Contractors who maintain steel ventilation ducts and plant casings need to see welds, corrosion and dirt where nobody can crawl. They need a tethered, magnetic, wheeled inspection robot that drives along the bottom, climbs flat upright walls and records how far it has gone.

It carries the contractors' usual barrel camera (10 mm diameter, 53 mm long, 4 mm lead), looking straight down ahead of the wheels. The existing console supplies power, an RS-485 link and a closed stop loop. Its leads end in a five-pin M16 and a three-pin M12 plug. The operator steers by gamepad. Ducts are dusty, sometimes damp or oily.

The maker is a small machine shop with two fitters and little money for dedicated tooling.

| Need | Target or limit |
|---|---|
| Volume | 40 a year |
| Width / height / length, with camera lead and plugs | 340 / 130 / 500 mm at most |
| Turns round | in a duct 600 mm wide |
| Mass without tether | 7 kg at most |
| Payload, camera and hanging cable | 1.5 kg |
| Climbs | flat steel, 1 mm and thicker, at twice the grip needed |
| Crosses welds and stud heads | 10 mm, on floors and walls, both ways |
| Speed | 30 mm/s at least |
| Distance reading | within 2% |
| Supply | 24 V DC, 82 W peak, over 10 m |
| Power lost on a wall | stays in place |
| Safety line | 800 N |
| Protection | IP54 |
| Cost to make | €2,500 at most |
| Dedicated tooling | €3,000 at most |

## Design

## What a wall asks of the robot

1. **Grip.** At the limits the robot weighs (7 + 1.5) × 9.81 = 83.4 N. With a friction of 0.6 and twice the grip needed, the magnets must pull 2 × 83.4 / 0.6 = 278 N, on sheet of only 1 mm.

2. **Torque.** Climbing needs just 83 × 0.035 / 4 = 0.73 N m a wheel. Turning on strong magnets is harder, so it sizes the drives (decision 6).

## Holding on without power

3. **Permanent magnets in the body.** Electromagnets let go when power fails. Magnetic wheels collect filings on their running surface and put their flux through a narrow contact, where thin sheet saturates. Body magnets can spread over the sheet. I use two units, one by each axle, each with four N52 blocks 10 mm thick under an 8 mm mild steel yoke. Poles alternate like a chequerboard, which halves the flux the sheet must carry.

4. **A closed floor, thinned under the blocks.** The belly stands 13 mm above the steel to pass a 10 mm weld; the lowest screw heads leave 11.3 mm. The 3 mm floor has pockets down to a 1 mm skin, so the blocks lie 13 + 1 + 0.3 = 14.3 mm from the steel. The front blocks are 40 × 40 mm and the rear ones 40 × 30, because up a wall the front wheels' grip hauls the rear ones over a weld. Estimated pulls, front and rear, are 290 + 220 N on plate and 170 + 145 N on 1 mm sheet. All are still to be tested.

## Turning in a 600 mm duct

5. **Four fixed wheels, steered by skidding.** A steered axle at 45° on this 270 mm wheelbase would sweep more than 2 × (270 + 154) = 848 mm. Turning on the spot sweeps at most 2 × √(170² + 154²) = 459 mm.

6. **A worm gearmotor at each wheel.** With all the payload at the nose, a sliding front wheel on clean dry plate (friction 0.8) needs at most 0.8 × (290 + 53) / 2 × 0.035 = 4.8 N m. The bought motor gives 4 N m rated and 5.4 N m at its current limit. Its worm locks when power is cut, so no brake is needed. Straight gearmotors with the same can, encoder and box depth would take 2 × (52 + 8 + 32) = 184 mm across a 164 mm interior. The worm lets each motor lie along its wall, leaving 100 mm between gearboxes for magnets and board.

7. **Wheel loads kept off the gearbox.** The tread's middle lies 40 mm outside the inner bearing and the two 6902 bearings are 19 mm apart, so the outer one takes 40 / 19 = 2.1 times the wheel load. A weld can draw one unit with an estimated 800 N: 400 × 2.1 = 840 N, against a static rating of 2,250 N. A stainless 303 hub runs in them, and the motor's D-shaft slides into it and gives only torque.

8. **Turned aluminium wheels with bonded NBR treads.** The wheel's cup reaches back over the bearing housing, which shortens the overhang. Tread diameter is 70 mm, and overall width 308 mm.

## A sealed box at 40 a year

9. **Plates, not a hollowed block or a casting.** A 330 × 180 × 42 mm billet weighs 6.7 kg, to leave floor and walls of about 1 kg. The cost limit speaks against that waste. A casting would spend tooling money and still need its bearing seats milled. I use a 3 mm floor, 8 mm side walls and 10 mm end walls, all 6061-T6, with a 2 mm 5052 lid. Pockets inside the walls save mass.

10. **Foam in rebates.** Foam 3 mm thick is squeezed to 2 mm at floor, lid and corners, while metal beside it takes the screw force. O-rings seal screws that enter the box, and a V-ring turns with each hub.

11. **Camera on a slit nose bar.** It reaches 53 mm beyond the wall and clamps the barrel. At 15 N the moment at the wall is 15 × 0.0405 = 0.6 N m. A saddle at the rear edge holds the lead.

## Power, stop and distance

12. **One board between the magnet units.** It has a 5 A fuse, stop relay, 5 V converter, controller, RS-485 link and four current-limited bridges. The model has only the bare board and its headers; the rest is still to be laid out. Opening the stop loop cuts all drives. Peak current is 3.4 A. With two 0.5 mm² cores each way, 10 m of tether drops 0.0172 × 20 / 1.0 × 3.4 = 1.2 V.

13. **Encoders on the motors.** 12 counts × 640 give 7,680 a turn, or 0.03 mm of travel. A trailing measuring wheel would need another seal and could catch on welds.

14. **Leads.** Four six-core motor leads and two inlet leads plug into the board from above. The inlet leads pass over the rear magnet unit.

## Making the pieces

- Floor: laser-cut, pockets milled, anodised. Lid: laser-cut and brushed.
- Side and end walls, nose bar, nose block, handles and magnet frames: milled.
- Lid rails, saddle block and cable saddle: sawn from bar, then milled or drilled.
- Housings, spacers, hubs and wheels: turned; the hub is broached through for its D-bore.
- Treads: compression moulded in a two-part mould, with ribs along the pull.
- Yokes: laser-cut, tapped, zinc plated. Seals: laser-cut foam. Board: etched and soldered. Ramp: sawn, planed and drilled.
- Bought: gearmotors, bearings, magnets, camera, gamepad, connectors, eye bolt, rubber seals and fasteners.

## Putting it together, and getting back in

1. Fit saddle block, sockets and eye to the rear wall.
2. Build each axle on its hub. Fit rail, axles and gearmotors to each loose side wall; the motor shaft centres in the hub before its screws are tightened.
3. Close the side walls on the end walls, then add floor, board and wheels.
4. Screw each yoke to its frame before any magnet is near, let the blocks in singly on jacking screws, and lower the units onto their studs.
5. Plug in the leads and add nose block, lid, handles, nose bar, camera and saddle.

A wheel comes off with four screws from outside. A motor is drawn inward, raised over the board's nuts on the way, and then lifted out, after the handles, the lid, the magnet unit beside it, its wheel and its axle; at the front, the nose block comes out before the magnet unit.

## Check against the brief

- **Volume:** 40 a year isn't shown until the two fitters' hours per robot are added up; the tooling is a small rubber mould, a broach and simple jigs.
- **Size:** met. 308 mm wide (limit 340), 114 mm high over the camera lead (130), 439 mm from nose to tether plug (500).
- **Turning:** the 459 mm sweep fits. Torque is to be tested. On clean dry steel a half turn takes at least π × 129 / 31 = 13 s, while the drives trip after 10 s above rated current, so it may need a pause. With worn ribs the upper bound rises to about 5.6 N m, just over the motor's limit of 5.4, and a wheel could stall. Worn wheels must be exchanged before that, at a rib depth which the torque test has to set; with 1.5 mm worn off, the screw heads would also clear only 9.8 mm.
- **Mass:** met. My first budget was 5.7 kg with the gamepad; with the handles, the pieces add up to about 6.4 kg without it, which leaves 0.6 of the 7 kg for the board's parts.
- **Payload:** met at the nose bar, where 15 N loads its two screws with 15 × 40.5 / 24 = 25 N. The grip needed on a wall includes it. Whether the saddle holds the hanging cable is to be tested.
- **Climbing 1 mm sheet:** 315 N estimated against 278; to be tested. Below a friction of 83.4 / 315 = 0.26 it slides, and oily steel may give less: grip on oiled sheet has to be measured, and the buyer asked whether oily walls must be climbed. The rigid body suits flat walls and shells from about 9 m across. In smaller round ducts it keeps to the bottom.
- **Crossing 10 mm:** missed in part. Estimates allow it on the level, and nose first up walls of 2 mm or more. A 1 mm wall allows 6 mm. Backing up, it crosses 7 mm on plate and 4 mm on 1 mm sheet. Question to the buyer: will 6 mm do on 1 mm walls, and may the robot turn nose up before climbing over higher edges? If not, larger magnets need a larger body and stronger gearmotors, since the front unit has no room to grow and turning already takes up to 4.8 of the motor's 5.4 N m. Whether that stays within 7 kg and 82 W has to be worked out.
- **Speed:** met when driving and climbing, at 38 mm/s. At rated torque, in turns and over welds, the tether's voltage drop brings it to just under 30, a narrow miss. The buyer has to say whether that will do, since a faster gearmotor would eat into the small margin of torque for turning.
- **Distance:** to be tested for slip. Worn ribs alone change the radius by 1.5 / 35 = 4%, so it needs recalibration. Where the reading is recorded is still to be settled.
- **Supply:** not shown; 24 × 3.4 = 82 W leaves nothing for the spread of the bridges' current limits. That has to be worked out, and the limits lowered if need be, at some cost in turning torque.
- **Power lost:** the worms lock; holding to be tested on a wall.
- **Safety line:** 800 N at the eye, 36 mm from one side wall, bends the rear wall with 800 × 36 × 128 / 164 = 22.5 N m, or about 41 MPa beside the hole. The near side's two M3 screws share 800 × 128 / 164 = 624 N in shear, about 62 MPa. Against yields of about 275 MPa for 6061-T6 and 370 MPa in shear for class 8.8 screws, both hold by calculation; the eye bolt itself and a sideways pull are to be tested.
- **IP54:** to be tested.
- **Cost and tooling:** not costed. Plate, bar and bought drives serve both, but parts, hours, mould and broach must be priced against €2,500 and €3,000 before release.

The magnets are always live and can trap fingers: on plate they pull an estimated 510 N, with the belly 13 mm above the steel. Two handles on top therefore keep hands off the belly and wheels. They stand over the lid rails on the lid's four screws, reach 100 mm above the ground and leave 112 × 35 mm for the hand. Lifting the robot off its ramp takes an estimated 62 N against the magnets and 63 N of weight. Even if one handle takes all 125 N, its grip bends with 125 × 112 / 4 = 3,500 N mm, or about 30 MPa.

Each robot is delivered with its ramp of 15 mm plywood, 500 × 340 mm: a taper 150 mm long, then 350 mm of flat for wheels that span 340. Two 10 mm holes at its thick end, between the wheels' tracks, take the cord by which it hangs from the belay on a wall. The model leaves the ramp out. The robot must go on and off over it, belayed when on a wall. If it snaps onto bare steel, an outer bearing may see an estimated 2.0 kN, close to its rating. That load must be measured before release, and the bearings checked after any snap.

design.py (build123d, millimetres) builds the pieces and their assembly, and ends with product, the parts list, where each made piece names the folder of its shop programs. Its other words: bodies: what moves as one, the first standing still; joins: how the copies of a body hold; joints: a tree, each at 0 in the pose drawn; flexible: thin and springy; rolls: how it runs on the floor; cables: drawn only; order: each copy with the way it comes from, and how far; show: about six seconds of the product at work; along: threaded on before the wire is fixed; beside: lies by the product; carries: the load of its use; yearly: how many are made in a year; spec: the ratings, loads, sizes and flows of such a product; drives: what moves each axis; tools: tool points with their payload. Part 1 of 2:

FILE: design.py
"""Tethered magnetic inspection crawler: four driven wheels, magnets in the body, a camera on the nose."""

import math

from build123d import *


# ---------------------------------------------------------------- threads and fits
PITCH = {3: 0.5, 4: 0.7, 6: 1.0, 12: 1.0, 16: 1.5}
CLEARANCE = {3: 3.4, 4: 4.5}
SINK = {3: 6.72, 4: 8.96}  # ISO 10642 heads
CAP_HEAD = {3: 5.5, 4: 7.0}  # ISO 4762 heads
KEY = {3: 2.5, 4: 3.0}
TAP_LEAD, RUN_OUT = 2.5, 2  # pitches: the tap's lead beyond the full thread, and the drilled hole beyond that
LEAD_IN = 0.4
DOWEL_D, DOWEL_L = 3, 8  # ISO 2338
DOWEL_DRILL, DOWEL_TIGHT, DOWEL_FREE, DOWEL_SLOT_L = 2.8, 2.98, 3.05, 3.8
SLIP = 0.04  # play of a pilot
DRILL_POINT = 140

# ---------------------------------------------------------------- seals
# Soft foam, squeezed by a third in a rebate; the metal beside it takes the screws' force.
SEAL_W, SEAL_T, SEAL_FITTED = 2.5, 3, 2
# O-rings, squeezed by a fifth: the cord, the seat's depth, the seat's diameter over the ring's bore, and the bores.
CORD, RING_SEAT, RING_ROOM = 1, 0.8, 2.4
SMALL_RING, LID_RING, SPIGOT_RING = 4, 6, 32

# ---------------------------------------------------------------- body
BODY_L, BODY_W, BODY_H = 330, 180, 44
AXLE_Z, WHEELBASE = 35, 270
LID_T = 2
FLOOR_T, SIDE_T, END_T = 3, 8, 10
END_LIP = 2  # the end walls cover the ends of the sides and the floor
AXLE_X = WHEELBASE / 2
BOTTOM_Z, TOP_Z = AXLE_Z - BODY_H / 2, AXLE_Z + BODY_H / 2
FLOOR_Z, LID_Z = BOTTOM_Z + FLOOR_T, TOP_Z - LID_T
WALL_H = LID_Z - FLOOR_Z
WALL_FOOT, WALL_MID = FLOOR_Z - AXLE_Z, FLOOR_Z + WALL_H / 2 - AXLE_Z  # from the axles' height
INNER_X, INNER_Y = BODY_L / 2 - END_T, BODY_W / 2 - SIDE_T
SIDE_L = BODY_L - 2 * END_LIP
FLOOR_L = SIDE_L - 0.3  # play behind the lips
SCREW_INSET = 5  # from a wall's inner face to the screws in its edge, which lie outside the seal
CORNER_SCREW_RISE = 12  # above and below the axle
SIDE_SCREWS_X = (-108, -36, 36, 108)  # under the floor
END_SCREWS_Y = (-42, 42)  # under the floor
# Blind threads, by their full length: each runs 0.5 past its screw's tip
FLOOR_THREAD, CORNER_THREAD, RAIL_THREAD, WALL_THREAD, LID_THREAD = 5.5, 8.5, 5.5, 5, 6.5
HEAD_RECESS_D, HEAD_RECESS = 6, 2.5  # for an M3 cap screw
DOWEL_PROUD = 2.5
DOWEL_SEAT = DOWEL_L - DOWEL_PROUD
CORNER_SEAL_L = WALL_H - 2 * SEAL_FITTED + 0.5
# Pockets in the walls' inner faces save weight. They begin above the floor's threads, and end under the rail or the gasket
WALL_SKIN, WALL_POCKET_R, WALL_POCKET_FOOT = 2.5, 4.5, WALL_FOOT + 9
SIDE_POCKET, END_POCKET, END_POCKET_Y = (216, 18), (46, 25), 46
END_POCKET_FOOT = WALL_FOOT + 10  # keeps the jig-drilled holes under it blind, since they lie outside the seal

RAIL_L, RAIL_W, RAIL_H, RAIL_BEVEL, RAIL_DOWELS_X = 198, 10, 12, 4.5, (-31, 31)
RAIL_SCREWS_X, RAIL_HEAD_RECESS = (-93, 0, 93), 3
RAIL_SCREW_RISE = LID_Z - RAIL_H / 2 - AXLE_Z
LID_SCREWS_X, LID_SCREW_Y = (-62, 62), INNER_Y - RAIL_W / 2
# Handles over the rails, on the lid's screws: HANDLE_ROOM is the height left for the fingers, HANDLE_SEAT that of the screws' heads
HANDLE_W, HANDLE_H, HANDLE_ROOM, HANDLE_SEAT, HANDLE_R, HANDLE_EDGE = 12, 43, 35, 32, 6, 2
HANDLE_L = LID_SCREWS_X[1] - LID_SCREWS_X[0] + HANDLE_W

# ---------------------------------------------------------------- nose and cable saddle
NOSE_L, NOSE_W, NOSE_T, NOSE_OVERHANG = 87, 25, 12, 53
NOSE_TIP_X = -BODY_L / 2 - NOSE_OVERHANG
NOSE_SCREW_X, NOSE_SCREWS_Y = -141, (-7, 7)
CAMERA_D, CAMERA_L, CAMERA_Z = 10, 53, 41
CAMERA_FROM_TIP, CLAMP_FROM_TIP, SLIT_W = 12.5, 4, 1
SET_SCREW_L = 6
CAMERA_X = NOSE_TIP_X + CAMERA_FROM_TIP
BLOCK_L, BLOCK_W, BLOCK_BACK, BLOCK_CAP, BLOCK_R = 24, 35, 6, 12, 8
BLOCK_POCKET = (BLOCK_L - BLOCK_BACK + BLOCK_R, WALL_H - BLOCK_CAP + BLOCK_R)  # open to the rear and below
FRONT_SCREW_Y, FRONT_SCREW_Z, FRONT_SCREW_HOLE, WASHER_T = -13, 25, 4.3, 0.8
SADDLE_X, SADDLE_L, SADDLE_W, SADDLE_H, SADDLE_SCREWS_Y = 149.5, 24, 8, 6, (-8, 8)
LEAD_D, SADDLE_GRIP = 4, 0.5  # the camera's lead, and how far the saddle squeezes it
SADDLE_BLOCK_L, SADDLE_BLOCK_W = 44, 10
SADDLE_BLOCK_SCREWS_Y, SADDLE_BLOCK_SCREW_Z = (-16, 16), 50.5
# Panel sockets, M16 x 1.5 for the tether and M12 x 1 for the data lead: thread, across the flats, bore, pins
TETHER_SOCKET, DATA_SOCKET = (16, 20, 12, 5), (12, 16, 8.4, 3)
SOCKET_FLANGE_T, SOCKET_BARREL, PLUG_NUT = 3, 8, 7
TETHER_Y, PLUG_L = -8, 52
DATA_Y, DATA_PLUG_L = 14, 40
DATA_NUT_D = 14.4
# Eye bolt M6 x 10. At whatever angle its ring stops, it leaves EYE_ROOM for a finger on the data plug's nut
EYE_THREAD, EYE_STUD, EYE_D, EYE_WIRE, EYE_ROOM = 6, 10, 28, 6, 11
EYE_Y = round(DATA_Y + DATA_NUT_D / 2 + EYE_ROOM + EYE_D / 2)

# ---------------------------------------------------------------- wheel
TREAD_D, TREAD_W, RIBS, RIB_H, RIB_ROOT_W, RIB_TIP_W = 70, 46, 44, 1.5, 3.2, 2.2
WHEEL_Y, WHEEL_W, RIM_D, INNER_RIM_W, CUP_D = 104, 50, 65, 2.5, 51
TREAD_SEAT_D = 62
WEB_T, CUP_R = 4, 1
WHEEL_PCD, WHEEL_SCREW_ANGLE, WHEEL_PILOT_D, DRIVE_PIN_HOLE = 26, 45, 16, 3.1

# ---------------------------------------------------------------- wheel drive
# Worm gearmotor: four M3 on 31 x 26 round the shaft, which is 8 x 20 with a flat 15 long. The motor lies along the side wall.
GEARBOX_L, GEARBOX_W, GEARBOX_T, GEARBOX_NOSE, GEARBOX_R, GEARBOX_THREAD = 54, 36, 32, 19, 3, 10
MOTOR_D, MOTOR_L, MOTOR_FROM_FACE, ENCODER_L, GEARBOX_SCREWS = 28, 52, 18, 8, (31, 26)
SHAFT_D, SHAFT_L, SHAFT_FLAT, FLAT_L, SHAFT_JOURNAL = 8, 20, 3, 15, 24
# Two 6902, C0 2.25 kN, on a journal m5 and in a seat H7. The outer one takes 2.1 x the wheel's load:
# at the front 0.33 kN at rest, 0.8 kN over a weld, and 2.0 kN if the robot is let snap onto bare steel.
BEARING_BORE, BEARING_D, BEARING_W, BEARING_RING_D, SHOULDER_D = 15, 28, 7, 19.2, 25
JOURNAL_TIGHT = 0.01
UNDERCUT_W, UNDERCUT = 1.1, 0.25  # at both shoulders, since a 6902's corners clear R0.3 at most
SPACER_D, SPACER_L, SPACER_BORE = 18.5, 12, 15.1
SPIGOT_D, SPIGOT_L, SPIGOT_SEAT = 34, 4, 4.2  # the seat's extra depth is the bearings' end float
SPIGOT_GROOVE_AT, SPIGOT_GROOVE_W = 1.2, 1.4
HOUSING_D, HOUSING_LIP, HOUSING_LIP_D, HOUSING_RELIEF = 33, 2, 20, 0.5
HOUSING_FLANGE, HOUSING_FLANGE_D, HOUSING_FLANGE_T = (38, 36), 48, 4
CIRCLIP_GROOVE_D, CIRCLIP_GROOVE_W, CIRCLIP_T, HUB_TAIL = 14.3, 1.1, 1, 2.5  # DIN 471, 15 x 1
COLLAR_D, V_RING_BORE, V_RING_W, V_RING_D = 18, 17.4, 4.5, 24.5  # V-ring VA-18: 5.5 wide when free, 4.5 fitted
HUB_D, HUB_T, HUB_PILOT_L, DRIVE_PIN_PROUD = 34, 5, 2, 3  # the flange lets a driver pass to the housing's screws
HUB_LEAD_IN_D, HUB_MOUTH_D, HUB_MOUTH_L, D_BORE_L, D_BORE_PLAY = 9, 8.1, 4, 15, 0.06
HUB_RELIEF_D, HUB_PLUG_L, HUB_PLUG_GRIP, HUB_PLUG_WALL = 9, 6, 0.6, 1.5
HOUSING_Y = BODY_W / 2 - SPIGOT_L
BEARING_STACK = 2 * BEARING_W + SPACER_L
HOUSING_L = BEARING_STACK + HOUSING_LIP
FLANGE_AT = HOUSING_L + V_RING_W  # along the hub, from the inner bearing's inner face
HUB_END = FLANGE_AT + HUB_T + HUB_PILOT_L
HUB_RELIEF_L = HUB_TAIL + HUB_END - HUB_MOUTH_L - D_BORE_L
WEB_AT = HOUSING_Y + FLANGE_AT + HUB_T - WHEEL_Y  # along the wheel, from its inner face
MOTOR_AT = GEARBOX_L - GEARBOX_NOSE  # from the axle to the motor's can
MOTOR_TAIL = MOTOR_AT + MOTOR_L + ENCODER_L

# ---------------------------------------------------------------- magnet units
# One unit by each axle, inside the closed floor, so that only screw heads stand below the 13 mm belly. Its poles alternate like
# a chequerboard, which halves the flux that thin sheet must carry. They lie 14.3 from the steel, and 13.7 once treads and floor give.
# The front unit has the wider blocks: up a wall, it is the front wheels' grip that hauls the rear ones over a weld.
# Front and rear pull 290 + 220 N on plate, 280 + 215 on 2 mm, 170 + 145 on 1 mm, 140 + 120 on 0.8 mm and 105 + 90 on 0.6 mm;
# with the ribs worn away, 365 + 280 on plate. A 10 mm weld under a unit draws it with up to 800 N, and still clears the floor by 1.5.
MAGNET_L, MAGNET_T, POLE_SPAN = 40, 10, (48, 54)
FRONT_UNIT_X, FRONT_MAGNET_W = -102, 40
REAR_UNIT_X, REAR_MAGNET_W = 98, 30
FLOOR_SKIN, MAGNET_FLOAT, FLOOR_POCKET_PLAY, POCKET_R = 1, 0.3, 1, 3  # the blocks stand clear of the skin under them
FRAME_RIM, FRAME_R, WINDOW_PLAY, RELIEF_D, RELIEF_INSET = 2, 2, 0.15, 4, 1.3
MARK_D, MARK_AT = 3, (16, 4)
YOKE_L, YOKE_W, YOKE_T, YOKE_R, YOKE_SCREW_SPAN, JACK_THREAD = 80, 84, 8, 20, 48, 6
STUD_D, UNIT_STUD_L, UNIT_STUD_SPAN = 3, 25, 64
FRAME_T = FLOOR_SKIN + MAGNET_FLOAT + MAGNET_T - FLOOR_T

# ---------------------------------------------------------------- board
BOARD_T, BOARD_R, BOARD_HOLE = 1.6, 2, 3.2
STANDOFF_D, STANDOFF_L, BOARD_STUD_L = 6, 5, 15  # plain, on the floor's studs
BOARD_Z = FLOOR_Z + STANDOFF_L
CONTROL_SIZE, CONTROL_HOLES = (110, 90), (100, 80)
# JST headers: pitch, last pin from the end, width, height, pin row from the back, height with the plug, hole
JST = {"PH": (2.0, 1.95, 4.5, 6.0, 1.7, 8.0, 0.75), "XH": (2.5, 2.45, 5.75, 7.0, 2.35, 9.8, 1.0)}
SHROUD_T, SHROUD_BASE, PLUG_GRIP = 0.6, 1.5, 0.04
MOTOR_PORT, TETHER_PORT, DATA_PORT = ("PH", 6), ("XH", 5), ("PH", 3)
MOTOR_PORT_X, MOTOR_PORT_Y, INLET_X, INLET_Y, DATA_PORT_Y = 24, 40, 50, -17, 18
# reference: kind, middle of the pin row, turn
CONTROL_PORTS = {"J1": (MOTOR_PORT, (-MOTOR_PORT_X, -MOTOR_PORT_Y), 0), "J2": (MOTOR_PORT, (MOTOR_PORT_X, -MOTOR_PORT_Y), 0),
                 "J3": (MOTOR_PORT, (-MOTOR_PORT_X, MOTOR_PORT_Y), 180), "J4": (MOTOR_PORT, (MOTOR_PORT_X, MOTOR_PORT_Y), 180),
                 "J5": (TETHER_PORT, (INLET_X, INLET_Y), 90), "J6": (DATA_PORT, (INLET_X, DATA_PORT_Y), 90)}

# ---------------------------------------------------------------- what lies beside the robot
PAD_AT, PAD_TURN, PAD_LEAN = (6, -285, 13), -13, -8  # lies on its grips and shoulders
PAD_POD, PAD_STICK, PAD_SHOULDER, PAD_GRIP_TIP, PAD_FACE = (46, 73), (23, 42), (46, 86), 70, 39
PAD_KEY_D, PAD_KEYS_Y, PAD_SIDE_KEY, PAD_SIDE_KEY_L, PAD_VEE_ANGLE = 7, (61, 74.5), (8.5, 70), 11, 58
PAD_RIBS, PAD_RIBS_Y = 5, 90
GRIP_RIBS, GRIP_RIBS_FROM, GRIP_RIB_PITCH, GRIP_GROOVE_R, POD_SINK = 19, 12, 2.5, 0.5, 1
COIL_AT, COIL_R, COIL_TURNS = (325, 122), 66, 7
AV_PLUG_D, AV_PLUG_L = 11, 30
POWER_PLUG_AT, POWER_PLUG_TURN, VIDEO_PLUG_AT, VIDEO_PLUG_TURN = (329, 268), 90, (340, 252), 50

UP = (Align.CENTER, Align.CENTER, Align.MIN)
DOWN = (Align.CENTER, Align.CENTER, Align.MAX)


# ---------------------------------------------------------------- patterns and features
def grid(span):
    """The four corners of a rectangle about the origin."""
    return [(i * span[0] / 2, j * span[1] / 2) for i in (-1, 1) for j in (-1, 1)]


def circle(diameter, start=0):
    """Four places on a bolt circle."""
    angles = [math.radians(start + 90 * k) for k in range(4)]
    return [(diameter / 2 * math.cos(a), diameter / 2 * math.sin(a)) for a in angles]


def facing(point, way):
    """A place whose z axis points the given way, out of the face."""
    return Plane(origin=point, z_dir=way).location


def tapped(d, depth):
    """A blind hole with that depth of full thread, then the tap's lead and the drilled run-out."""
    Hole(d / 2, depth + TAP_LEAD * PITCH[d])
    Hole((d - PITCH[d]) / 2, depth + (TAP_LEAD + RUN_OUT) * PITCH[d])


def reamed(d, depth):
    """A blind hole for a dowel."""
    Hole(d / 2, depth)
    Hole(DOWEL_DRILL / 2, depth + 1)


def drilled(d, depth):
    """A blind hole with the drill's point."""
    point = d / 2 / math.tan(math.radians(DRILL_POINT / 2))
    Hole(d / 2, depth)
    with Locations((0, 0, -depth)):
        Cone(0, d / 2, point, align=DOWN, mode=Mode.SUBTRACT)


def ring_seat(bore):
    """A flat seat for an O-ring round a screw."""
    Hole((bore + RING_ROOM) / 2, RING_SEAT)


def countersunk(d, depth):
    CounterSinkHole(CLEARANCE[d] / 2, SINK[d] / 2, depth, counter_sink_angle=90)


def seat(d, depth):
    """A bore with a lead-in."""
    Cylinder(d / 2, depth, align=DOWN, mode=Mode.SUBTRACT)
    Cone(d / 2, d / 2 + LEAD_IN, LEAD_IN, align=DOWN, mode=Mode.SUBTRACT)


def section(points):
    """Half the section of a round piece, as (radius, z) points."""
    with BuildSketch(Plane.XZ) as half:
        with BuildLine():
            Polyline(*points, close=True)
        make_face()
    return half.sketch


def d_shape(play=0):
    """The gearmotor shaft's section, its flat toward +x."""
    with BuildSketch() as shape:
        Circle((SHAFT_D + play) / 2)
        with Locations((SHAFT_FLAT + play / 2, 0)):
            Rectangle(SHAFT_D, SHAFT_D, align=(Align.MIN, Align.CENTER), mode=Mode.SUBTRACT)
    return shape.sketch


def round_block(width, play):
    """The sizes of a window or pocket that leaves that play on each side of a magnet."""
    return (width + 2 * play, MAGNET_L + 2 * play)


def frame_size(width):
    return tuple(span + size for span, size in zip(POLE_SPAN, round_block(width, FRAME_RIM)))


def reliefs(width):
    """The drilled corners of a magnet frame's windows."""
    return [(x + u, y + v) for x, y in POLES for u, v in grid(round_block(width, WINDOW_PLAY - RELIEF_INSET))]


def wall_pockets(size, centres, wall_t):
    """Pockets in a wall's inner face."""
    with BuildSketch(mode=Mode.PRIVATE) as pockets:
        with Locations(*centres):
            RectangleRounded(*size, WALL_POCKET_R)
    extrude(pockets.sketch, amount=wall_t - WALL_SKIN, mode=Mode.SUBTRACT)


def pin_row(port):
    series, pins = port
    return [(k - (pins - 1) / 2) * JST[series][0] for k in range(pins)]


def port_place(reference):
    _, at, turn = CONTROL_PORTS[reference]
    return Location((*at, BOARD_T), (0, 0, turn))


FLOOR_SCREWS = [*[(x, s * (INNER_Y + SCREW_INSET)) for s in (-1, 1) for x in SIDE_SCREWS_X],
                *[(e * (INNER_X + SCREW_INSET), y) for e in (-1, 1) for y in END_SCREWS_Y]]
FLOOR_DOWELS = [(0, s * (INNER_Y + SCREW_INSET)) for s in (-1, 1)]  # in a hole on the left, in a slot on the right
UNITS = [(FRONT_UNIT_X, FRONT_MAGNET_W), (REAR_UNIT_X, REAR_MAGNET_W)]
POLES = grid(POLE_SPAN)
NORTH_MARKS = [(k * MARK_AT[0], k * MARK_AT[1]) for k in (-1, 1)]
UNIT_HOLES = [(e * UNIT_STUD_SPAN / 2, 0) for e in (-1, 1)]
YOKE_SCREWS = [(0, s * YOKE_SCREW_SPAN / 2) for s in (-1, 1)]
FLOOR_POCKETS = [(round_block(width, FLOOR_POCKET_PLAY), [(x + u, v) for u, v in POLES]) for x, width in UNITS]
STUDS = [(x + u, v) for x, _ in UNITS for u, v in UNIT_HOLES]
SIDE_POCKETS = [(0, WALL_POCKET_FOOT + SIDE_POCKET[1] / 2)]
FRONT_POCKETS = [(s * END_POCKET_Y, END_POCKET_FOOT + END_POCKET[1] / 2) for s in (-1, 1)]
REAR_POCKETS = FRONT_POCKETS[:1]  # the wall is solid round the eye
STANDOFFS = grid(CONTROL_HOLES)
LID_SCREWS = [(x, s * LID_SCREW_Y) for s in (-1, 1) for x in LID_SCREWS_X]
NOSE_SCREWS = [(NOSE_SCREW_X, y) for y in NOSE_SCREWS_Y]
SADDLE_SCREWS = [(SADDLE_X, y) for y in SADDLE_SCREWS_Y]
AXLES = [(-AXLE_X, 0), (AXLE_X, 0)]
DRIVE_HOLES = [(x + u, v) for x, _ in AXLES for u, v in grid(GEARBOX_SCREWS)]
CORNER_SCREWS = grid((2 * (INNER_X + SCREW_INSET), 2 * CORNER_SCREW_RISE))
RAIL_SCREWS = [(x, RAIL_SCREW_RISE) for x in RAIL_SCREWS_X]
RAIL_DOWELS = [(x, RAIL_SCREW_RISE) for x in RAIL_DOWELS_X]
DRIVE_PIN = (-WHEEL_PCD / 2, 0)
FRONT_SCREW = (-FRONT_SCREW_Y, FRONT_SCREW_Z - AXLE_Z)
SADDLE_BLOCK_SCREWS = [(y, SADDLE_BLOCK_SCREW_Z - AXLE_Z) for y in SADDLE_BLOCK_SCREWS_Y]


# ---------------------------------------------------------------- the box
def make_lid():
    with BuildPart() as lid:
        Box(BODY_L, BODY_W, LID_T, align=UP)
        with Locations(*LID_SCREWS, *NOSE_SCREWS):
            Hole(CLEARANCE[4] / 2)
        with Locations(*SADDLE_SCREWS):
            Hole(CLEARANCE[3] / 2)
    return lid.part


def make_handle():
    """Stands on the lid over a rail. Two of the lid's screws pass down its legs. The origin is under its middle."""
    with BuildPart() as handle:
        Box(HANDLE_L, HANDLE_W, HANDLE_H, align=UP)
        fillet(handle.edges().filter_by(Axis.Y).group_by(Axis.Z)[-1], HANDLE_R)
        with BuildSketch(Plane.XZ):
            with Locations((0, HANDLE_ROOM)):
                RectangleRounded(HANDLE_L - 2 * HANDLE_W, HANDLE_ROOM + HANDLE_R, HANDLE_R, align=(Align.CENTER, Align.MAX))
        extrude(amount=HANDLE_W / 2, both=True, mode=Mode.SUBTRACT)
        fillet(handle.edges().filter_by(Axis.X).sort_by(Axis.Z)[-4:], HANDLE_EDGE)  # along the grip, and on down the legs
        with Locations(*[(x, 0, HANDLE_H) for x in LID_SCREWS_X]):
            CounterBoreHole(CLEARANCE[4] / 2, (CAP_HEAD[4] + 0.5) / 2, HANDLE_H - HANDLE_SEAT)
    return handle.part


def make_gasket():
    """The same frame lies under the lid and on the floor."""
    with BuildPart() as gasket:
        with BuildSketch():
            Rectangle(2 * (INNER_X + SEAL_W), 2 * (INNER_Y + SEAL_W))
            Rectangle(2 * INNER_X, 2 * INNER_Y, mode=Mode.SUBTRACT)
        extrude(amount=SEAL_T)
    return gasket.part


def make_corner_seal():
    """Stands between a side wall and an end wall; its ends press on both frames."""
    with BuildPart() as seal:
        Box(SEAL_W, CORNER_SEAL_L, SEAL_T, align=UP)
    return seal.part


def make_floor():
    """Closed all over; the magnets reach down into its pockets."""
    with BuildPart() as floor:
        Box(FLOOR_L, BODY_W, FLOOR_T, align=UP)
        with BuildSketch(Plane.XY.offset(FLOOR_SKIN)):
            for size, centres in FLOOR_POCKETS:
                with Locations(*centres):
                    RectangleRounded(*size, POCKET_R)
        extrude(amount=FLOOR_T, mode=Mode.SUBTRACT)
        with BuildSketch():
            with Locations(FLOOR_DOWELS[0]):
                Circle(DOWEL_FREE / 2)
            with Locations(FLOOR_DOWELS[1]):
                SlotOverall(DOWEL_SLOT_L, DOWEL_FREE, rotation=90)
        extrude(amount=FLOOR_T, mode=Mode.SUBTRACT)
        with Locations(*FLOOR_SCREWS):
            Hole(CLEARANCE[3] / 2)
        with Locations(*STUDS, *STANDOFFS):
            Hole(STUD_D / 2)
    return floor.part


def make_side_wall():
    """Mounts the gearmotors inside and the bearing housings outside. The inner face is z = 0, the axles lie on y = 0."""
    with BuildPart() as wall:
        with Locations((0, WALL_MID)):
            Box(SIDE_L, WALL_H, SIDE_T, align=UP)
            with GridLocations(0, WALL_H - SEAL_FITTED, 1, 2):
                Box(SIDE_L, SEAL_FITTED, SEAL_W, align=UP, mode=Mode.SUBTRACT)
        wall_pockets(SIDE_POCKET, SIDE_POCKETS, SIDE_T)
        with Locations(*[(*p, SIDE_T) for p in AXLES]):
            seat(SPIGOT_D, SPIGOT_SEAT)
            Hole(SHOULDER_D / 2)
        with Locations(*DRIVE_HOLES, *CORNER_SCREWS):
            Hole(CLEARANCE[3] / 2)
        with Locations(*[(*p, SIDE_T) for p in RAIL_SCREWS]):
            CounterBoreHole(CLEARANCE[3] / 2, HEAD_RECESS_D / 2, RAIL_HEAD_RECESS)
        with Locations(*[facing(p, (0, 0, -1)) for p in DRIVE_HOLES + RAIL_SCREWS]):
            ring_seat(SMALL_RING)
        with Locations(*[facing(p, (0, 0, -1)) for p in RAIL_DOWELS]):
            reamed(DOWEL_FREE, DOWEL_PROUD + 1)
        with Locations(*[facing((x, WALL_FOOT, SCREW_INSET), (0, -1, 0)) for x in SIDE_SCREWS_X]):
            tapped(3, FLOOR_THREAD)
        with Locations(facing((0, WALL_FOOT, SCREW_INSET), (0, -1, 0))):
            reamed(DOWEL_TIGHT, DOWEL_SEAT)
    return wall.part


def end_wall():
    """What both end walls share. The inner face is z = 0, the axles' height y = 0."""
    with BuildPart() as wall:
        with Locations((0, WALL_MID, 0)):
            Box(2 * (INNER_Y - SEAL_FITTED), WALL_H - 2 * SEAL_FITTED, SEAL_W, align=UP)
        with Locations((0, WALL_MID, SEAL_W)):
            Box(2 * INNER_Y, WALL_H, END_T - END_LIP - SEAL_W, align=UP)
        with Locations((0, WALL_MID - FLOOR_T / 2, END_T - END_LIP)):
            Box(BODY_W, WALL_H + FLOOR_T, END_LIP, align=UP)
        with Locations(*[facing((s * INNER_Y, v * CORNER_SCREW_RISE, SCREW_INSET), (s, 0, 0)) for s, v in grid((2, 2))]):
            tapped(3, CORNER_THREAD)
        with Locations(*[facing((y, WALL_FOOT, SCREW_INSET), (0, -1, 0)) for y in END_SCREWS_Y]):
            tapped(3, FLOOR_THREAD)
    return wall.part


def make_front_wall():
    blank = end_wall()
    with BuildPart() as wall:
        add(blank)
        wall_pockets(END_POCKET, FRONT_POCKETS, END_T)
        with Locations((*FRONT_SCREW, END_T)):
            Hole(FRONT_SCREW_HOLE / 2)
            ring_seat(SMALL_RING)
    return wall.part


def make_rear_wall():
    blank = end_wall()
    with BuildPart() as wall:
        add(blank)
        wall_pockets(END_POCKET, REAR_POCKETS, END_T)
        for y, (size, *_) in ((TETHER_Y, TETHER_SOCKET), (DATA_Y, DATA_SOCKET)):
            with Locations((y, 0, END_T)):
                Hole(size / 2)
                ring_seat(size)
        with Locations((EYE_Y, 0, END_T)):
            Hole(EYE_THREAD / 2)
            ring_seat(LID_RING)
        with Locations(*[facing(p, (0, 0, -1)) for p in SADDLE_BLOCK_SCREWS]):
            tapped(3, WALL_THREAD)
    return wall.part


def make_lid_rail():
    """Dowelled to a side wall, at +z, and bevelled to clear the motors. The wall's screws and the lid's end blind in it."""
    with BuildPart() as rail:
        Box(RAIL_L, RAIL_H, RAIL_W)
        chamfer(rail.edges().filter_by(Axis.X).group_by(Axis.Z)[0].sort_by(Axis.Y)[0], RAIL_BEVEL)
        with Locations(*[(x, 0, RAIL_W / 2) for x in RAIL_SCREWS_X]):
            tapped(3, RAIL_THREAD)
        with Locations(*[(x, 0, RAIL_W / 2) for x in RAIL_DOWELS_X]):
            reamed(DOWEL_TIGHT, DOWEL_SEAT)
        with Locations(*[facing((x, RAIL_H / 2, 0), (0, 1, 0)) for x in LID_SCREWS_X]):
            tapped(4, LID_THREAD)
            ring_seat(LID_RING)
    return rail.part


def make_nose_block():
    """An angle that reaches over the front magnet unit, and lifts straight out. The origin is on its top, against the front wall."""
    with BuildPart() as block:
        Box(BLOCK_L, BLOCK_W, WALL_H, align=(Align.MIN, Align.CENTER, Align.MAX))
        with BuildSketch(Plane.XZ):
            with Locations((BLOCK_BACK, -BLOCK_CAP)):
                RectangleRounded(*BLOCK_POCKET, BLOCK_R, align=(Align.MIN, Align.MAX))
        extrude(amount=BLOCK_W / 2, both=True, mode=Mode.SUBTRACT)
        with Locations(*[(x + INNER_X, y) for x, y in NOSE_SCREWS]):
            tapped(4, LID_THREAD)
            ring_seat(LID_RING)
        with Locations(facing((0, FRONT_SCREW_Y, FRONT_SCREW_Z - LID_Z), (-1, 0, 0))):
            Hole(4 / 2)
    return block.part


def make_saddle_block():
    """The origin is on its top, against the rear wall."""
    with BuildPart() as block:
        Box(SADDLE_BLOCK_W, SADDLE_BLOCK_L, SADDLE_BLOCK_W, align=(Align.MAX, Align.CENTER, Align.MAX))
        with Locations(*[(x - INNER_X, y) for x, y in SADDLE_SCREWS]):
            tapped(3, LID_THREAD)
            ring_seat(SMALL_RING)
        with Locations(*[facing((-SADDLE_BLOCK_W, y, SADDLE_BLOCK_SCREW_Z - LID_Z), (-1, 0, 0)) for y in SADDLE_BLOCK_SCREWS_Y]):
            CounterBoreHole(CLEARANCE[3] / 2, HEAD_RECESS_D / 2, HEAD_RECESS)
    return block.part


def make_nose_bar():
    """The origin is under its tip. The screw across the slit draws the bore shut on the camera."""
    with BuildPart() as bar:
        Box(NOSE_L, NOSE_W, NOSE_T, align=(Align.MIN, Align.CENTER, Align.MIN))
        with Locations((CAMERA_FROM_TIP, 0, NOSE_T)):
            seat(CAMERA_D, NOSE_T)
        with Locations(*[(x - NOSE_TIP_X, y, NOSE_T) for x, y in NOSE_SCREWS]):
            countersunk(4, NOSE_T)
        with Locations(facing((CLAMP_FROM_TIP, -NOSE_W / 2, NOSE_T / 2), (0, -1, 0))):
            Hole(3 / 2)
            CounterBoreHole(CLEARANCE[3] / 2, HEAD_RECESS_D / 2, HEAD_RECESS, NOSE_W / 2)
        with Locations(facing((CAMERA_FROM_TIP, -NOSE_W / 2, NOSE_T / 2), (0, -1, 0))):
            Hole(3 / 2, NOSE_W / 2)
        Box(CAMERA_FROM_TIP, SLIT_W, NOSE_T, align=(Align.MIN, Align.CENTER, Align.MIN), mode=Mode.SUBTRACT)
    return bar.part


def make_cable_saddle():
    with BuildPart() as saddle:
        with BuildSketch(Plane.YZ):
            Rectangle(SADDLE_L, SADDLE_H, align=(Align.CENTER, Align.MIN))
            SlotOverall(2 * (LEAD_D - SADDLE_GRIP), LEAD_D, rotation=90, mode=Mode.SUBTRACT)
        extrude(amount=SADDLE_W / 2, both=True)
        with Locations(*[(0, y) for y in SADDLE_SCREWS_Y]):
            Hole(CLEARANCE[3] / 2)
    return saddle.part


# ---------------------------------------------------------------- the wheel drive; z runs outward along the axle
def make_bearing_housing():
    """Its spigot centres it in the side wall, whose recess then traps the bearings. Its end is the V-ring's face."""
    spigot, root, flange, barrel = (SPIGOT_D - SLIP) / 2, SPIGOT_D / 2 - RING_SEAT, HOUSING_FLANGE_D / 2, HOUSING_D / 2
    bore, relief, lip = BEARING_D / 2, SHOULDER_D / 2, HOUSING_LIP_D / 2
    groove_end, flange_end = SPIGOT_GROOVE_AT + SPIGOT_GROOVE_W, SPIGOT_L + HOUSING_FLANGE_T
    undercut, seat_end = bore + UNDERCUT, BEARING_STACK - UNDERCUT_W
    with BuildPart() as housing:
        revolve(section([(bore + LEAD_IN, 0), (spigot - LEAD_IN, 0), (spigot, LEAD_IN), (spigot, SPIGOT_GROOVE_AT), (root, SPIGOT_GROOVE_AT),
                         (root, groove_end), (spigot, groove_end), (spigot, SPIGOT_L), (flange, SPIGOT_L), (flange, flange_end), (barrel, flange_end),
                         (barrel, HOUSING_L - LEAD_IN), (barrel - LEAD_IN, HOUSING_L), (lip, HOUSING_L), (lip, BEARING_STACK + HOUSING_RELIEF),
                         (relief, BEARING_STACK + HOUSING_RELIEF), (relief, BEARING_STACK), (undercut, BEARING_STACK), (undercut, seat_end),
                         (bore, seat_end), (bore, LEAD_IN)]), Axis.Z)
        Box(*HOUSING_FLANGE, HOUSING_L, align=UP, mode=Mode.INTERSECT)
        with Locations(*grid(GEARBOX_SCREWS)):
            Hole(CLEARANCE[3] / 2)
    return housing.part


def make_bearing_spacer():
    """Lies between the inner rings, so that the second bearing is pressed home against it; the outer rings slide in their seat."""
    with BuildPart() as spacer:
        Cylinder(SPACER_D / 2, SPACER_L, align=UP)
        Hole(SPACER_BORE / 2)
        chamfer(spacer.edges().filter_by(GeomType.CIRCLE), LEAD_IN)
    return spacer.part


def make_hub():
    """z = 0 is the inner bearing's inner face. The D-bore is broached right through, and the gearmotor's shaft slides in it."""
    journal, groove, collar = (BEARING_BORE + JOURNAL_TIGHT) / 2, CIRCLIP_GROOVE_D / 2, COLLAR_D / 2
    flange, pilot = HUB_D / 2, (WHEEL_PILOT_D - SLIP) / 2
    face, end = FLANGE_AT + HUB_T, HUB_END
    undercut, seat_end = BEARING_BORE / 2 - UNDERCUT, BEARING_STACK - UNDERCUT_W
    with BuildPart() as hub:
        revolve(section([(0, -HUB_TAIL), (journal - LEAD_IN, -HUB_TAIL), (journal, LEAD_IN - HUB_TAIL), (journal, -CIRCLIP_GROOVE_W),
                         (groove, -CIRCLIP_GROOVE_W), (groove, 0), (journal, 0), (journal, seat_end), (undercut, seat_end),
                         (undercut, BEARING_STACK), (collar, BEARING_STACK),
                         (collar, FLANGE_AT), (flange - LEAD_IN, FLANGE_AT), (flange, FLANGE_AT + LEAD_IN), (flange, face - LEAD_IN),
                         (flange - LEAD_IN, face), (pilot, face), (pilot, end - LEAD_IN), (pilot - LEAD_IN, end), (0, end)]), Axis.Z)
        with Locations(facing((0, 0, -HUB_TAIL), (0, 0, -1))):
            Cone(0, HUB_LEAD_IN_D / 2, HUB_LEAD_IN_D / 2, align=DOWN, mode=Mode.SUBTRACT)
            drilled(HUB_MOUTH_D, HUB_MOUTH_L)
        with Locations((0, 0, end)):
            Cone(0, HUB_RELIEF_D / 2 + LEAD_IN, HUB_RELIEF_D / 2 + LEAD_IN, align=DOWN, mode=Mode.SUBTRACT)
            drilled(HUB_RELIEF_D, HUB_RELIEF_L)
        extrude(d_shape(D_BORE_PLAY), amount=end, mode=Mode.SUBTRACT)
        with Locations(*circle(WHEEL_PCD, WHEEL_SCREW_ANGLE)):
            Hole(4 / 2)
        with Locations(DRIVE_PIN):
            Hole(DOWEL_TIGHT / 2)
    return hub.part


def make_wheel():
    rim, bed, cup, pilot = RIM_D / 2, TREAD_SEAT_D / 2, CUP_D / 2, WHEEL_PILOT_D / 2
    with BuildPart() as wheel:
        revolve(section([(pilot + LEAD_IN, WEB_AT), (cup, WEB_AT), (cup, LEAD_IN), (cup + LEAD_IN, 0), (rim - LEAD_IN, 0), (rim, LEAD_IN),
                         (rim, INNER_RIM_W), (bed, INNER_RIM_W), (bed, INNER_RIM_W + TREAD_W), (rim, INNER_RIM_W + TREAD_W),
                         (rim, WHEEL_W - LEAD_IN), (rim - LEAD_IN, WHEEL_W), (cup + LEAD_IN, WHEEL_W), (cup, WHEEL_W - LEAD_IN),
                         (cup, WEB_AT + WEB_T), (pilot, WEB_AT + WEB_T), (pilot, WEB_AT + LEAD_IN)]), Axis.Z)
        fillet([e for e in wheel.edges().filter_by(GeomType.CIRCLE) if abs(e.radius - cup) < 0.01 and abs(e.center().Z - WEB_AT) < 2 * WEB_T], CUP_R)
        with Locations(*circle(WHEEL_PCD, WHEEL_SCREW_ANGLE)):
            Hole(CLEARANCE[4] / 2)
        with Locations(DRIVE_PIN):
            Hole(DRIVE_PIN_HOLE / 2)
    return wheel.part


def make_tread():
    root, tip = TREAD_D / 2 - RIB_H, TREAD_D / 2
    with BuildPart() as tread:
        with BuildSketch():
            Circle(root)
            with PolarLocations(0, RIBS):
                Polygon((root - 0.1, -RIB_ROOT_W / 2), (tip, -RIB_TIP_W / 2), (tip, RIB_TIP_W / 2), (root - 0.1, RIB_ROOT_W / 2), align=None)
            Circle(TREAD_SEAT_D / 2, mode=Mode.SUBTRACT)
        extrude(amount=TREAD_W)
    return tread.part


# ---------------------------------------------------------------- the magnet unit
def make_magnet_frame(width=REAR_MAGNET_W):
    """Guides each block onto the yoke, and carries the yoke on the floor. A spot underneath marks each window that takes a north pole down."""
    with BuildPart() as frame:
        with BuildSketch():
            RectangleRounded(*frame_size(width), FRAME_R)
            with Locations(*POLES):
                Rectangle(*round_block(width, WINDOW_PLAY), mode=Mode.SUBTRACT)
            with Locations(*reliefs(width)):
                Circle(RELIEF_D / 2, mode=Mode.SUBTRACT)
        extrude(amount=FRAME_T)
        with BuildSketch():
            with Locations(*POLES):
                Rectangle(*round_block(width, WINDOW_PLAY + LEAD_IN))
        extrude(amount=LEAD_IN, taper=45, mode=Mode.SUBTRACT)
        with Locations(*NORTH_MARKS):
            Cone(MARK_D / 2, 0, MARK_D / 2, align=UP, mode=Mode.SUBTRACT)
        with Locations(*YOKE_SCREWS):
            Hole(3 / 2)
        with Locations(*UNIT_HOLES):
            Hole(CLEARANCE[3] / 2)
    return frame.part


def make_front_magnet_frame():
    return make_magnet_frame(FRONT_MAGNET_W)


def make_yoke():
    """The same for both units: thick where the flux passes from block to block, and cut back at the corners, which carry little.
    Behind each block is a thread for a jacking screw, which lets the block down onto its glue, and for a lifting handle."""
    with BuildPart() as yoke:
        with BuildSketch():
            RectangleRounded(YOKE_L, YOKE_W, YOKE_R)
        extrude(amount=YOKE_T)
        with Locations(*YOKE_SCREWS, *UNIT_HOLES):
            Hole(CLEARANCE[3] / 2)
        with Locations(*POLES):
            Hole(JACK_THREAD / 2)
    return yoke.part


# ---------------------------------------------------------------- the board
def make_control_board():
    with BuildPart() as board:
        with BuildSketch():
            RectangleRounded(*CONTROL_SIZE, BOARD_R)
        extrude(amount=BOARD_T)
        with Locations(*STANDOFFS):
            Hole(BOARD_HOLE / 2)
        for reference, (port, _, _) in CONTROL_PORTS.items():
            with Locations(*[port_place(reference) * Pos(x, 0) for x in pin_row(port)]):
                Hole(JST[port[0]][-1] / 2)
    return board.part


# ---------------------------------------------------------------- bought parts
def make_gearmotor():
    """The gearbox's face is z = 0, and the motor points along x; the lead leaves the middle of the encoder's cap."""
    with BuildPart() as motor:
        with BuildSketch():
            with Locations((-GEARBOX_NOSE, 0)):
                RectangleRounded(GEARBOX_L, GEARBOX_W, GEARBOX_R, align=(Align.MIN, Align.CENTER))
        extrude(amount=-GEARBOX_T)
        chamfer(motor.edges().group_by(Axis.Z)[0], 1)
        with Locations(facing((MOTOR_AT, 0, -MOTOR_FROM_FACE), (1, 0, 0))):
            with Locations((0, 0, 2)):
                Cylinder(MOTOR_D / 2, MOTOR_L - 2, align=UP)
            Cylinder(MOTOR_D / 2 - 1, MOTOR_L + ENCODER_L, align=UP)
        Hole((SHAFT_D + SLIP) / 2, SHAFT_JOURNAL)
        with Locations(*grid(GEARBOX_SCREWS)):
            Hole(3 / 2, GEARBOX_THREAD)
    return motor.part


def make_gearmotor_shaft():
    with BuildPart() as shaft:
        with Locations((0, 0, SHAFT_L - FLAT_L)):
            Cylinder(SHAFT_D / 2, SHAFT_JOURNAL + SHAFT_L - FLAT_L, align=DOWN)
        extrude(d_shape(), amount=SHAFT_L)
        chamfer(shaft.edges().group_by(Axis.Z)[-1], LEAD_IN)
    return shaft.part


def make_bearing_inner_ring():
    with BuildPart() as ring:
        Cylinder(BEARING_RING_D / 2, BEARING_W, align=UP)
        Hole(BEARING_BORE / 2)
    return ring.part


def make_bearing_outer_ring():
    with BuildPart() as ring:
        Cylinder(BEARING_D / 2, BEARING_W, align=UP)
        chamfer(ring.edges().filter_by(GeomType.CIRCLE), 0.3)
        Hole(BEARING_RING_D / 2 + 0.25)
    return ring.part


def make_circlip():
    with BuildPart() as clip:
        with BuildSketch():
            with Locations((-0.5, 0)):
                Circle(8.85)
            with Locations((8.65, -2.4), (8.65, 2.4)):
                Circle(1.8)
                Circle(0.85, mode=Mode.SUBTRACT)
            Circle(CIRCLIP_GROOVE_D / 2, mode=Mode.SUBTRACT)
            Rectangle(12, 1, align=(Align.MIN, Align.CENTER), mode=Mode.SUBTRACT)
        extrude(amount=-CIRCLIP_T)
    return clip.part


def make_v_ring():
    """Stretched on the hub's collar; z = 0 is the face that the lip presses on."""
    bore, lip = V_RING_BORE / 2, V_RING_D / 2
    with BuildPart() as ring:
        revolve(section([(bore, V_RING_W), (bore, 1.1), (lip - 0.8, -0.3), (lip, -0.3), (lip, 0.3), (bore + 1.5, 1.5), (lip, 1.8), (lip - 1, V_RING_W)]), Axis.Z)
    return ring.part


def make_hub_plug():
    """A hollow cap that closes the hub's bore; z = 0 is under its head."""
    with BuildPart() as plug:
        Cylinder((HUB_RELIEF_D + HUB_PLUG_GRIP) / 2, HUB_PLUG_L, align=DOWN)
        chamfer(plug.edges().sort_by(Axis.Z)[0], 0.8)
        Hole((HUB_RELIEF_D + HUB_PLUG_GRIP) / 2 - HUB_PLUG_WALL)
        Cylinder(6.5, 1.5, align=UP)
    return plug.part


def make_o_ring(bore):
    """The spigot's ring is stretched into its groove."""
    with BuildPart() as ring:
        Torus((SPIGOT_D - RING_SEAT if bore == SPIGOT_RING else bore + CORD) / 2, CORD / 2)
    return ring.part


def make_standoff():
    with BuildPart() as standoff:
        Cylinder(STANDOFF_D / 2, STANDOFF_L, align=UP)
        Hole(BOARD_HOLE / 2)
    return standoff.part


def make_stud(length):
    with BuildPart() as stud:
        Cylinder(STUD_D / 2, length, align=UP)
        chamfer(stud.edges().sort_by(Axis.Z)[-1], 0.12 * STUD_D)
    return stud.part


def make_lock_nut():
    with BuildPart() as nut:
        with BuildSketch():
            RegularPolygon(5.5 / 2, 6, major_radius=False)
        extrude(amount=2.4)
        Cylinder(2.5, 4, align=UP)
        Hole(STUD_D / 2)
    return nut.part


def make_washer():
    with BuildPart() as washer:
        Cylinder(4.5, WASHER_T, align=UP)
        Hole(2.15)
    return washer.part


def make_magnet(width):
    with BuildPart() as magnet:
        Box(width, MAGNET_L, MAGNET_T, align=UP)
        chamfer(magnet.edges(), 0.5)
    return magnet.part


def make_camera():
    with BuildPart() as camera:
        Cylinder(CAMERA_D / 2, CAMERA_L, align=UP)
        fillet(camera.edges().sort_by(Axis.Z)[-1], 2.5)
        chamfer(camera.edges().sort_by(Axis.Z)[0], LEAD_IN)
        Hole(3.5, 1)  # the window, with its ring of lamps
    return camera.part


def make_socket(size, flats, bore, pins):
    """z = 0 bears on the rear wall; the solder cups point inward, and a keyway lies at the top."""
    with BuildPart() as socket:
        Cylinder(size / 2, END_T, align=DOWN)
        with BuildSketch():
            RegularPolygon(flats / 2, 6, major_radius=False, rotation=30)
        extrude(amount=SOCKET_FLANGE_T)
        Cylinder(size / 2, SOCKET_FLANGE_T + SOCKET_BARREL, align=UP)
        with Locations((0, 0, SOCKET_FLANGE_T + SOCKET_BARREL)):
            seat(bore, SOCKET_BARREL)
            with Locations((0, bore / 2)):
                Box(2.2, 2, SOCKET_BARREL, align=DOWN, mode=Mode.SUBTRACT)
        with Locations((0, 0, -END_T)):
            with PolarLocations(0.3 * bore, pins):
                Cylinder(0.8, 2.5, align=DOWN)
    return socket.part


def make_tether_plug():
    """A coupling nut round the keyed insert, the shell, and a cable clamp with two screws; z = 0 is the nut's mouth."""
    nut, insert = TETHER_SOCKET[0] / 2, TETHER_SOCKET[2] / 2 - 0.1
    with BuildPart() as plug:
        revolve(section([(nut, 0), (9.5, 0), (9.5, 12), (8, 13), (8, 34), (5.5, 40), (5.5, PLUG_L), (0, PLUG_L), (0, 0), (insert, 0),
                         (insert, PLUG_NUT), (nut, PLUG_NUT)]), Axis.Z)
        with Locations((0, insert)):
            Box(2, 1.8, PLUG_NUT, align=UP)
        with Locations((0, 0, PLUG_L - 4)):
            Box(18, 5, 7)
            with Locations((-7, 0), (7, 0)):
                Cylinder(1.8, 9, rotation=(90, 0, 0))
    return plug.part


def make_data_plug():
    """Moulded onto its lead, with a coupling nut round the keyed insert; z = 0 is the nut's mouth."""
    nut, insert = DATA_SOCKET[0] / 2, DATA_SOCKET[2] / 2 - 0.1
    with BuildPart() as plug:
        revolve(section([(nut, 0), (DATA_NUT_D / 2, 0), (DATA_NUT_D / 2, 11), (5, 12), (5, 28), (3, DATA_PLUG_L), (0, DATA_PLUG_L), (0, 0), (insert, 0),
                         (insert, PLUG_NUT), (nut, PLUG_NUT)]), Axis.Z)
        with Locations((0, insert)):
            Box(2, 1.8, PLUG_NUT, align=UP)
    return plug.part


def make_eye_bolt():
    with BuildPart() as eye:
        Cylinder(EYE_THREAD / 2, EYE_STUD, align=DOWN)
        Cone(8.5, 6, 5, align=UP)
        with Locations((0, 0, 15)):
            Torus((EYE_D - EYE_WIRE) / 2, EYE_WIRE / 2, rotation=(0, 90, 0))
    return eye.part


def make_header(port):
    """A shrouded JST header with a keyway; z = 0 stands on the board."""
    _, end, width, height, back, _, hole = JST[port[0]]
    length = 2 * (pin_row(port)[-1] + end)
    with BuildPart() as header:
        with Locations((0, back - width / 2, 0)):
            Box(length, width, height, align=UP)
        with Locations((0, back - width / 2, SHROUD_BASE)):
            Box(length - 2 * SHROUD_T, width - 2 * SHROUD_T, height, align=UP, mode=Mode.SUBTRACT)
        with Locations((0, back, 2.5)):
            Box(2, 2, height, align=UP, mode=Mode.SUBTRACT)
        with Locations(*[(x, 0) for x in pin_row(port)]):
            Cylinder(hole / 2 - 0.1, 3.4, align=DOWN)
    return header.part


def make_housing(port):
    """The crimp housing that plugs into that header, at the same origin."""
    _, end, width, height, back, top, _ = JST[port[0]]
    length = 2 * (pin_row(port)[-1] + end)
    with BuildPart() as housing:
        with Locations((0, back - width / 2, SHROUD_BASE)):
            Box(length - 2 * SHROUD_T, width - 2 * SHROUD_T + PLUG_GRIP, top - SHROUD_BASE, align=UP)
        with Locations((0, back - width / 2, top)):
            Box(length, width, 1, align=DOWN)
        with Locations((0, back - 0.5, 3)):
            Box(1.8, 1, top - 3, align=UP)
    return housing.part


def make_av_plug(contact_d):
    """A moulded plug of the camera's lead, from its cable end along z."""
    with BuildPart() as plug:
        revolve(section([(0, 0), (2.5, 0), (3.5, 7), (AV_PLUG_D / 2, 10), (AV_PLUG_D / 2, AV_PLUG_L), (contact_d / 2, AV_PLUG_L),
                         (contact_d / 2, AV_PLUG_L - 8), (0, AV_PLUG_L - 8)]), Axis.Z)
    return plug.part

def make_gamepad():
    """x across, y from the grips' tips to the shoulders, z out of its face."""
    with BuildPart() as grip:
        with BuildSketch(Plane.XZ):
            with BuildLine():
                flank = Spline((0, 0), (6.5, 2), (11.5, 9), (16, 24), (19, 44), (18, 62), (13, 77), (0, 84), tangents=((1, 0), (-1, 0)), tangent_scalars=(1, 1))
                Line((0, 84), (0, 0))
            make_face()
            with Locations(*[flank @ ((GRIP_RIBS_FROM + k * GRIP_RIB_PITCH) / flank.length) for k in range(GRIP_RIBS)]):  # fine ribs across the grip
                Circle(GRIP_GROOVE_R, mode=Mode.SUBTRACT)
        revolve(axis=Axis.Z)
    with BuildPart() as shoulder:
        Box(34, 46, 32)
        fillet(shoulder.edges(), 12)
    with BuildPart() as shoulder_key:
        Box(18, 12, 10)
        fillet(shoulder_key.edges(), 3)
    with BuildPart() as aerial:
        Cone(5, 2.8, 19, align=UP)
        fillet(aerial.edges().sort_by(Axis.Z)[-1], 2.4)
    with BuildPart() as keys:  # in the vee: two round keys, an oblong one along each flank, and the lamp's window
        with BuildSketch():
            with Locations(*[(0, y) for y in PAD_KEYS_Y]):
                Circle(PAD_KEY_D / 2)
            for hand in (-1, 1):
                with Locations((hand * PAD_SIDE_KEY[0], PAD_SIDE_KEY[1])):
                    RectangleRounded(PAD_SIDE_KEY_L, 6, 2.5, rotation=hand * PAD_VEE_ANGLE)
        extrude(amount=3.5)
        fillet(keys.edges().group_by(Axis.Z)[-1], 1)
        with BuildSketch():
            with Locations((0, 66.5)):
                SlotOverall(6, 2)
        extrude(amount=1.5)
    with BuildPart() as stick:
        revolve(section([(0, 0), (13, 0), (11, 3), (5, 6), (5, 9), (9.5, 10), (10, 12), (8.5, 14), (0, 15)]), Axis.Z)
    with BuildPart() as pod:  # a rounded rim about a sunk face
        Cone(23.5, 21.5, 17, align=DOWN)
        fillet(pod.edges().sort_by(Axis.Z)[-1], 2)
        Cone(17.5, 18.5, POD_SINK, align=DOWN, mode=Mode.SUBTRACT)
    with BuildPart() as stick_pod:
        Cone(21.5, 17.5, 24.5, align=DOWN)
        fillet(stick_pod.edges().sort_by(Axis.Z)[-1], 2.5)
    with BuildPart() as button:
        Cone(5.2, 4.4, 4 + POD_SINK, align=UP)
        fillet(button.edges().sort_by(Axis.Z)[-1], 2)
    with BuildPart() as rocker:  # the direction pad: a disc with a cross and a pip
        Cylinder(14, 2 + POD_SINK, align=UP)
        fillet(rocker.edges().sort_by(Axis.Z)[-1], 1.5)
        Box(23, 8, 3 + POD_SINK, align=UP)
        Box(8, 23, 3 + POD_SINK, align=UP)
        Cylinder(1.2, 3.6 + POD_SINK, align=UP)
    with BuildPart() as pad:
        with BuildSketch(Plane.XY.offset(12)):  # the shell
            Polygon((-52, 48), (-30, 34), (30, 34), (52, 48), (52, 90), (14, 102), (-14, 102), (-52, 90), align=None)
        extrude(amount=19)
        fillet(pad.edges(), 5)
        with Locations((0, PAD_RIBS_Y, 31)):  # fine ribs above the vee
            with GridLocations(0, GRIP_RIB_PITCH, 1, PAD_RIBS):
                Box(44, 2 * GRIP_GROOVE_R, 2 * GRIP_GROOVE_R, mode=Mode.SUBTRACT)
        with BuildSketch(Plane.XY.offset(27)):  # the face plate with its vee
            Polygon((-63, 70), (-28, 38), (28, 38), (63, 70), (60, 91), (28, 102), (17, 76), (0, 52), (-17, 76), (-28, 102), (-60, 91),
                    align=None)
        extrude(amount=9)
        with BuildSketch(Plane.XY.offset(27)):
            Polygon((0, 48), (20, 76), (26, 100), (6, 81), (-6, 81), (-26, 100), (-20, 76), align=None)
        extrude(amount=7.5)
        with BuildSketch(Plane.XY.offset(33.5)):  # a slot across each arm of the vee
            with Locations((-11.5, 79), (11.5, 79)):
                SlotOverall(9, 1.6)
        extrude(amount=1, mode=Mode.SUBTRACT)
        for hand in (-1, 1):
            with Locations(facing((hand * PAD_GRIP_TIP, 0, 3), (hand * -19, 75, 16))):
                add(grip.part)
            with Locations((hand * PAD_SHOULDER[0], PAD_SHOULDER[1], 16.7)):
                add(shoulder.part)
                with Locations((0, 18, 3)):
                    add(shoulder_key.part)
            with Locations((hand * PAD_POD[0], PAD_POD[1], PAD_FACE)):  # the pods of the direction pad and the buttons
                add(pod.part)
            with Locations((hand * PAD_STICK[0], PAD_STICK[1], PAD_FACE - 1.5)):  # the sticks in their pods
                add(stick_pod.part)
                add(stick.part)
        with Locations((-PAD_POD[0], PAD_POD[1], PAD_FACE - POD_SINK)):
            add(rocker.part)
        with Locations((*PAD_POD, PAD_FACE - POD_SINK)):
            with PolarLocations(12, 4):
                add(button.part)
        with Locations((0, 0, 34)):
            add(keys.part)
        with Locations(facing((0, 98, 21), (0, 1, 0))):
            add(aerial.part)
    return pad.part


def make_cap_screw(d, length):
    with BuildPart() as screw:
        Cylinder(CAP_HEAD[d] / 2, d, align=UP)
        chamfer(screw.edges().sort_by(Axis.Z)[-1], d / 10)
        Cylinder(d / 2, length, align=DOWN)
        with BuildSketch(Plane.XY.offset(d)):
            RegularPolygon(KEY[d] / 2, 6, major_radius=False)
        extrude(amount=-0.55 * d, mode=Mode.SUBTRACT)
    return screw.part


def make_countersunk_screw(d, length):
    with BuildPart() as screw:
        Cone(d / 2, SINK[d] / 2, (SINK[d] - d) / 2, align=DOWN)
        Cylinder(d / 2, length, align=DOWN)
        with BuildSketch():
            RegularPolygon((KEY[d] - 0.5) / 2, 6, major_radius=False)
        extrude(amount=-0.44 * d, mode=Mode.SUBTRACT)
    return screw.part


def make_button_screw(d, length):
    with BuildPart() as screw:
        revolve(section([(0, -length), (d / 2, -length), (d / 2, 0), (0.95 * d, 0), (0.95 * d, 0.08 * d), (0.86 * d, 0.22 * d),
                         (0.39 * d, 0.55 * d), (0, 0.55 * d)]), Axis.Z)
        with BuildSketch(Plane.XY.offset(0.55 * d)):
            RegularPolygon((KEY[d] - 0.5) / 2, 6, major_radius=False)
        extrude(amount=-0.35 * d, mode=Mode.SUBTRACT)
    return screw.part


def make_set_screw(d, length):
    with BuildPart() as screw:
        Cylinder(d / 2, length, align=DOWN)
        chamfer(screw.edges().sort_by(Axis.Z)[0], 0.12 * d)
        with BuildSketch():
            RegularPolygon(d / 4, 6, major_radius=False)
        extrude(amount=-2, mode=Mode.SUBTRACT)
    return screw.part


def make_dowel():
    with BuildPart() as dowel:
        Cylinder(DOWEL_D / 2, DOWEL_L, align=UP)
        chamfer(dowel.edges().filter_by(GeomType.CIRCLE), 0.3)
    return dowel.part


# ---------------------------------------------------------------- places
def side(s):
    """On the axles' height in the middle of the robot: z out to the left (-1) or right (1), y up."""
    return Plane(origin=(0, 0, AXLE_Z), x_dir=(-s, 0, 0), z_dir=(0, s, 0)).location


def end(e):
    """The same, with z out to the front (-1) or rear (1)."""
    return Plane(origin=(0, 0, AXLE_Z), x_dir=(0, e, 0), z_dir=(e, 0, 0)).location


def lying(at, turn):
    """A plug of the camera's lead on the floor."""
    return facing((*at, AV_PLUG_D / 2), heading(turn))


def heading(angle):
    return (math.cos(math.radians(angle)), math.sin(math.radians(angle)), 0)


CORNERS = {"front left": (-1, -1), "rear left": (1, -1), "front right": (-1, 1), "rear right": (1, 1)}
SIDES = [side(-1), side(1)]
AXES = [Pos(e * AXLE_X, 0, 0) * side(s) for e, s in CORNERS.values()]
MOTORS = [a * Pos(0, 0, INNER_Y) * Rot(0, 0, 0 if e * s > 0 else 180) for a, (e, s) in zip(AXES, CORNERS.values())]
BEARINGS = [a * Pos(0, 0, HOUSING_Y + z) for a in AXES for z in (0, BEARING_W + SPACER_L)]
FRAMES = FRONT_FRAME, REAR_FRAME = [Pos(x, 0, FLOOR_Z) for x, _ in UNITS]
CONTROL = Pos(0, 0, BOARD_Z)
*MOTOR_PORTS, INLET, DATA_INLET = [CONTROL * port_place(reference) for reference in CONTROL_PORTS]
PLUG_X = BODY_L / 2 + SOCKET_FLANGE_T + SOCKET_BARREL - PLUG_NUT
SEAL_SINK = (SEAL_T - SEAL_FITTED) / 2  # foam is drawn free, that far into each face
RING_X, RING_Y, RING_Z = BODY_L / 2 - RING_SEAT / 2, INNER_Y + RING_SEAT / 2, LID_Z - RING_SEAT / 2

if __name__ == "__main__":
    side_wall, lid_rail, gasket, corner_seal = make_side_wall(), make_lid_rail(), make_gasket(), make_corner_seal()
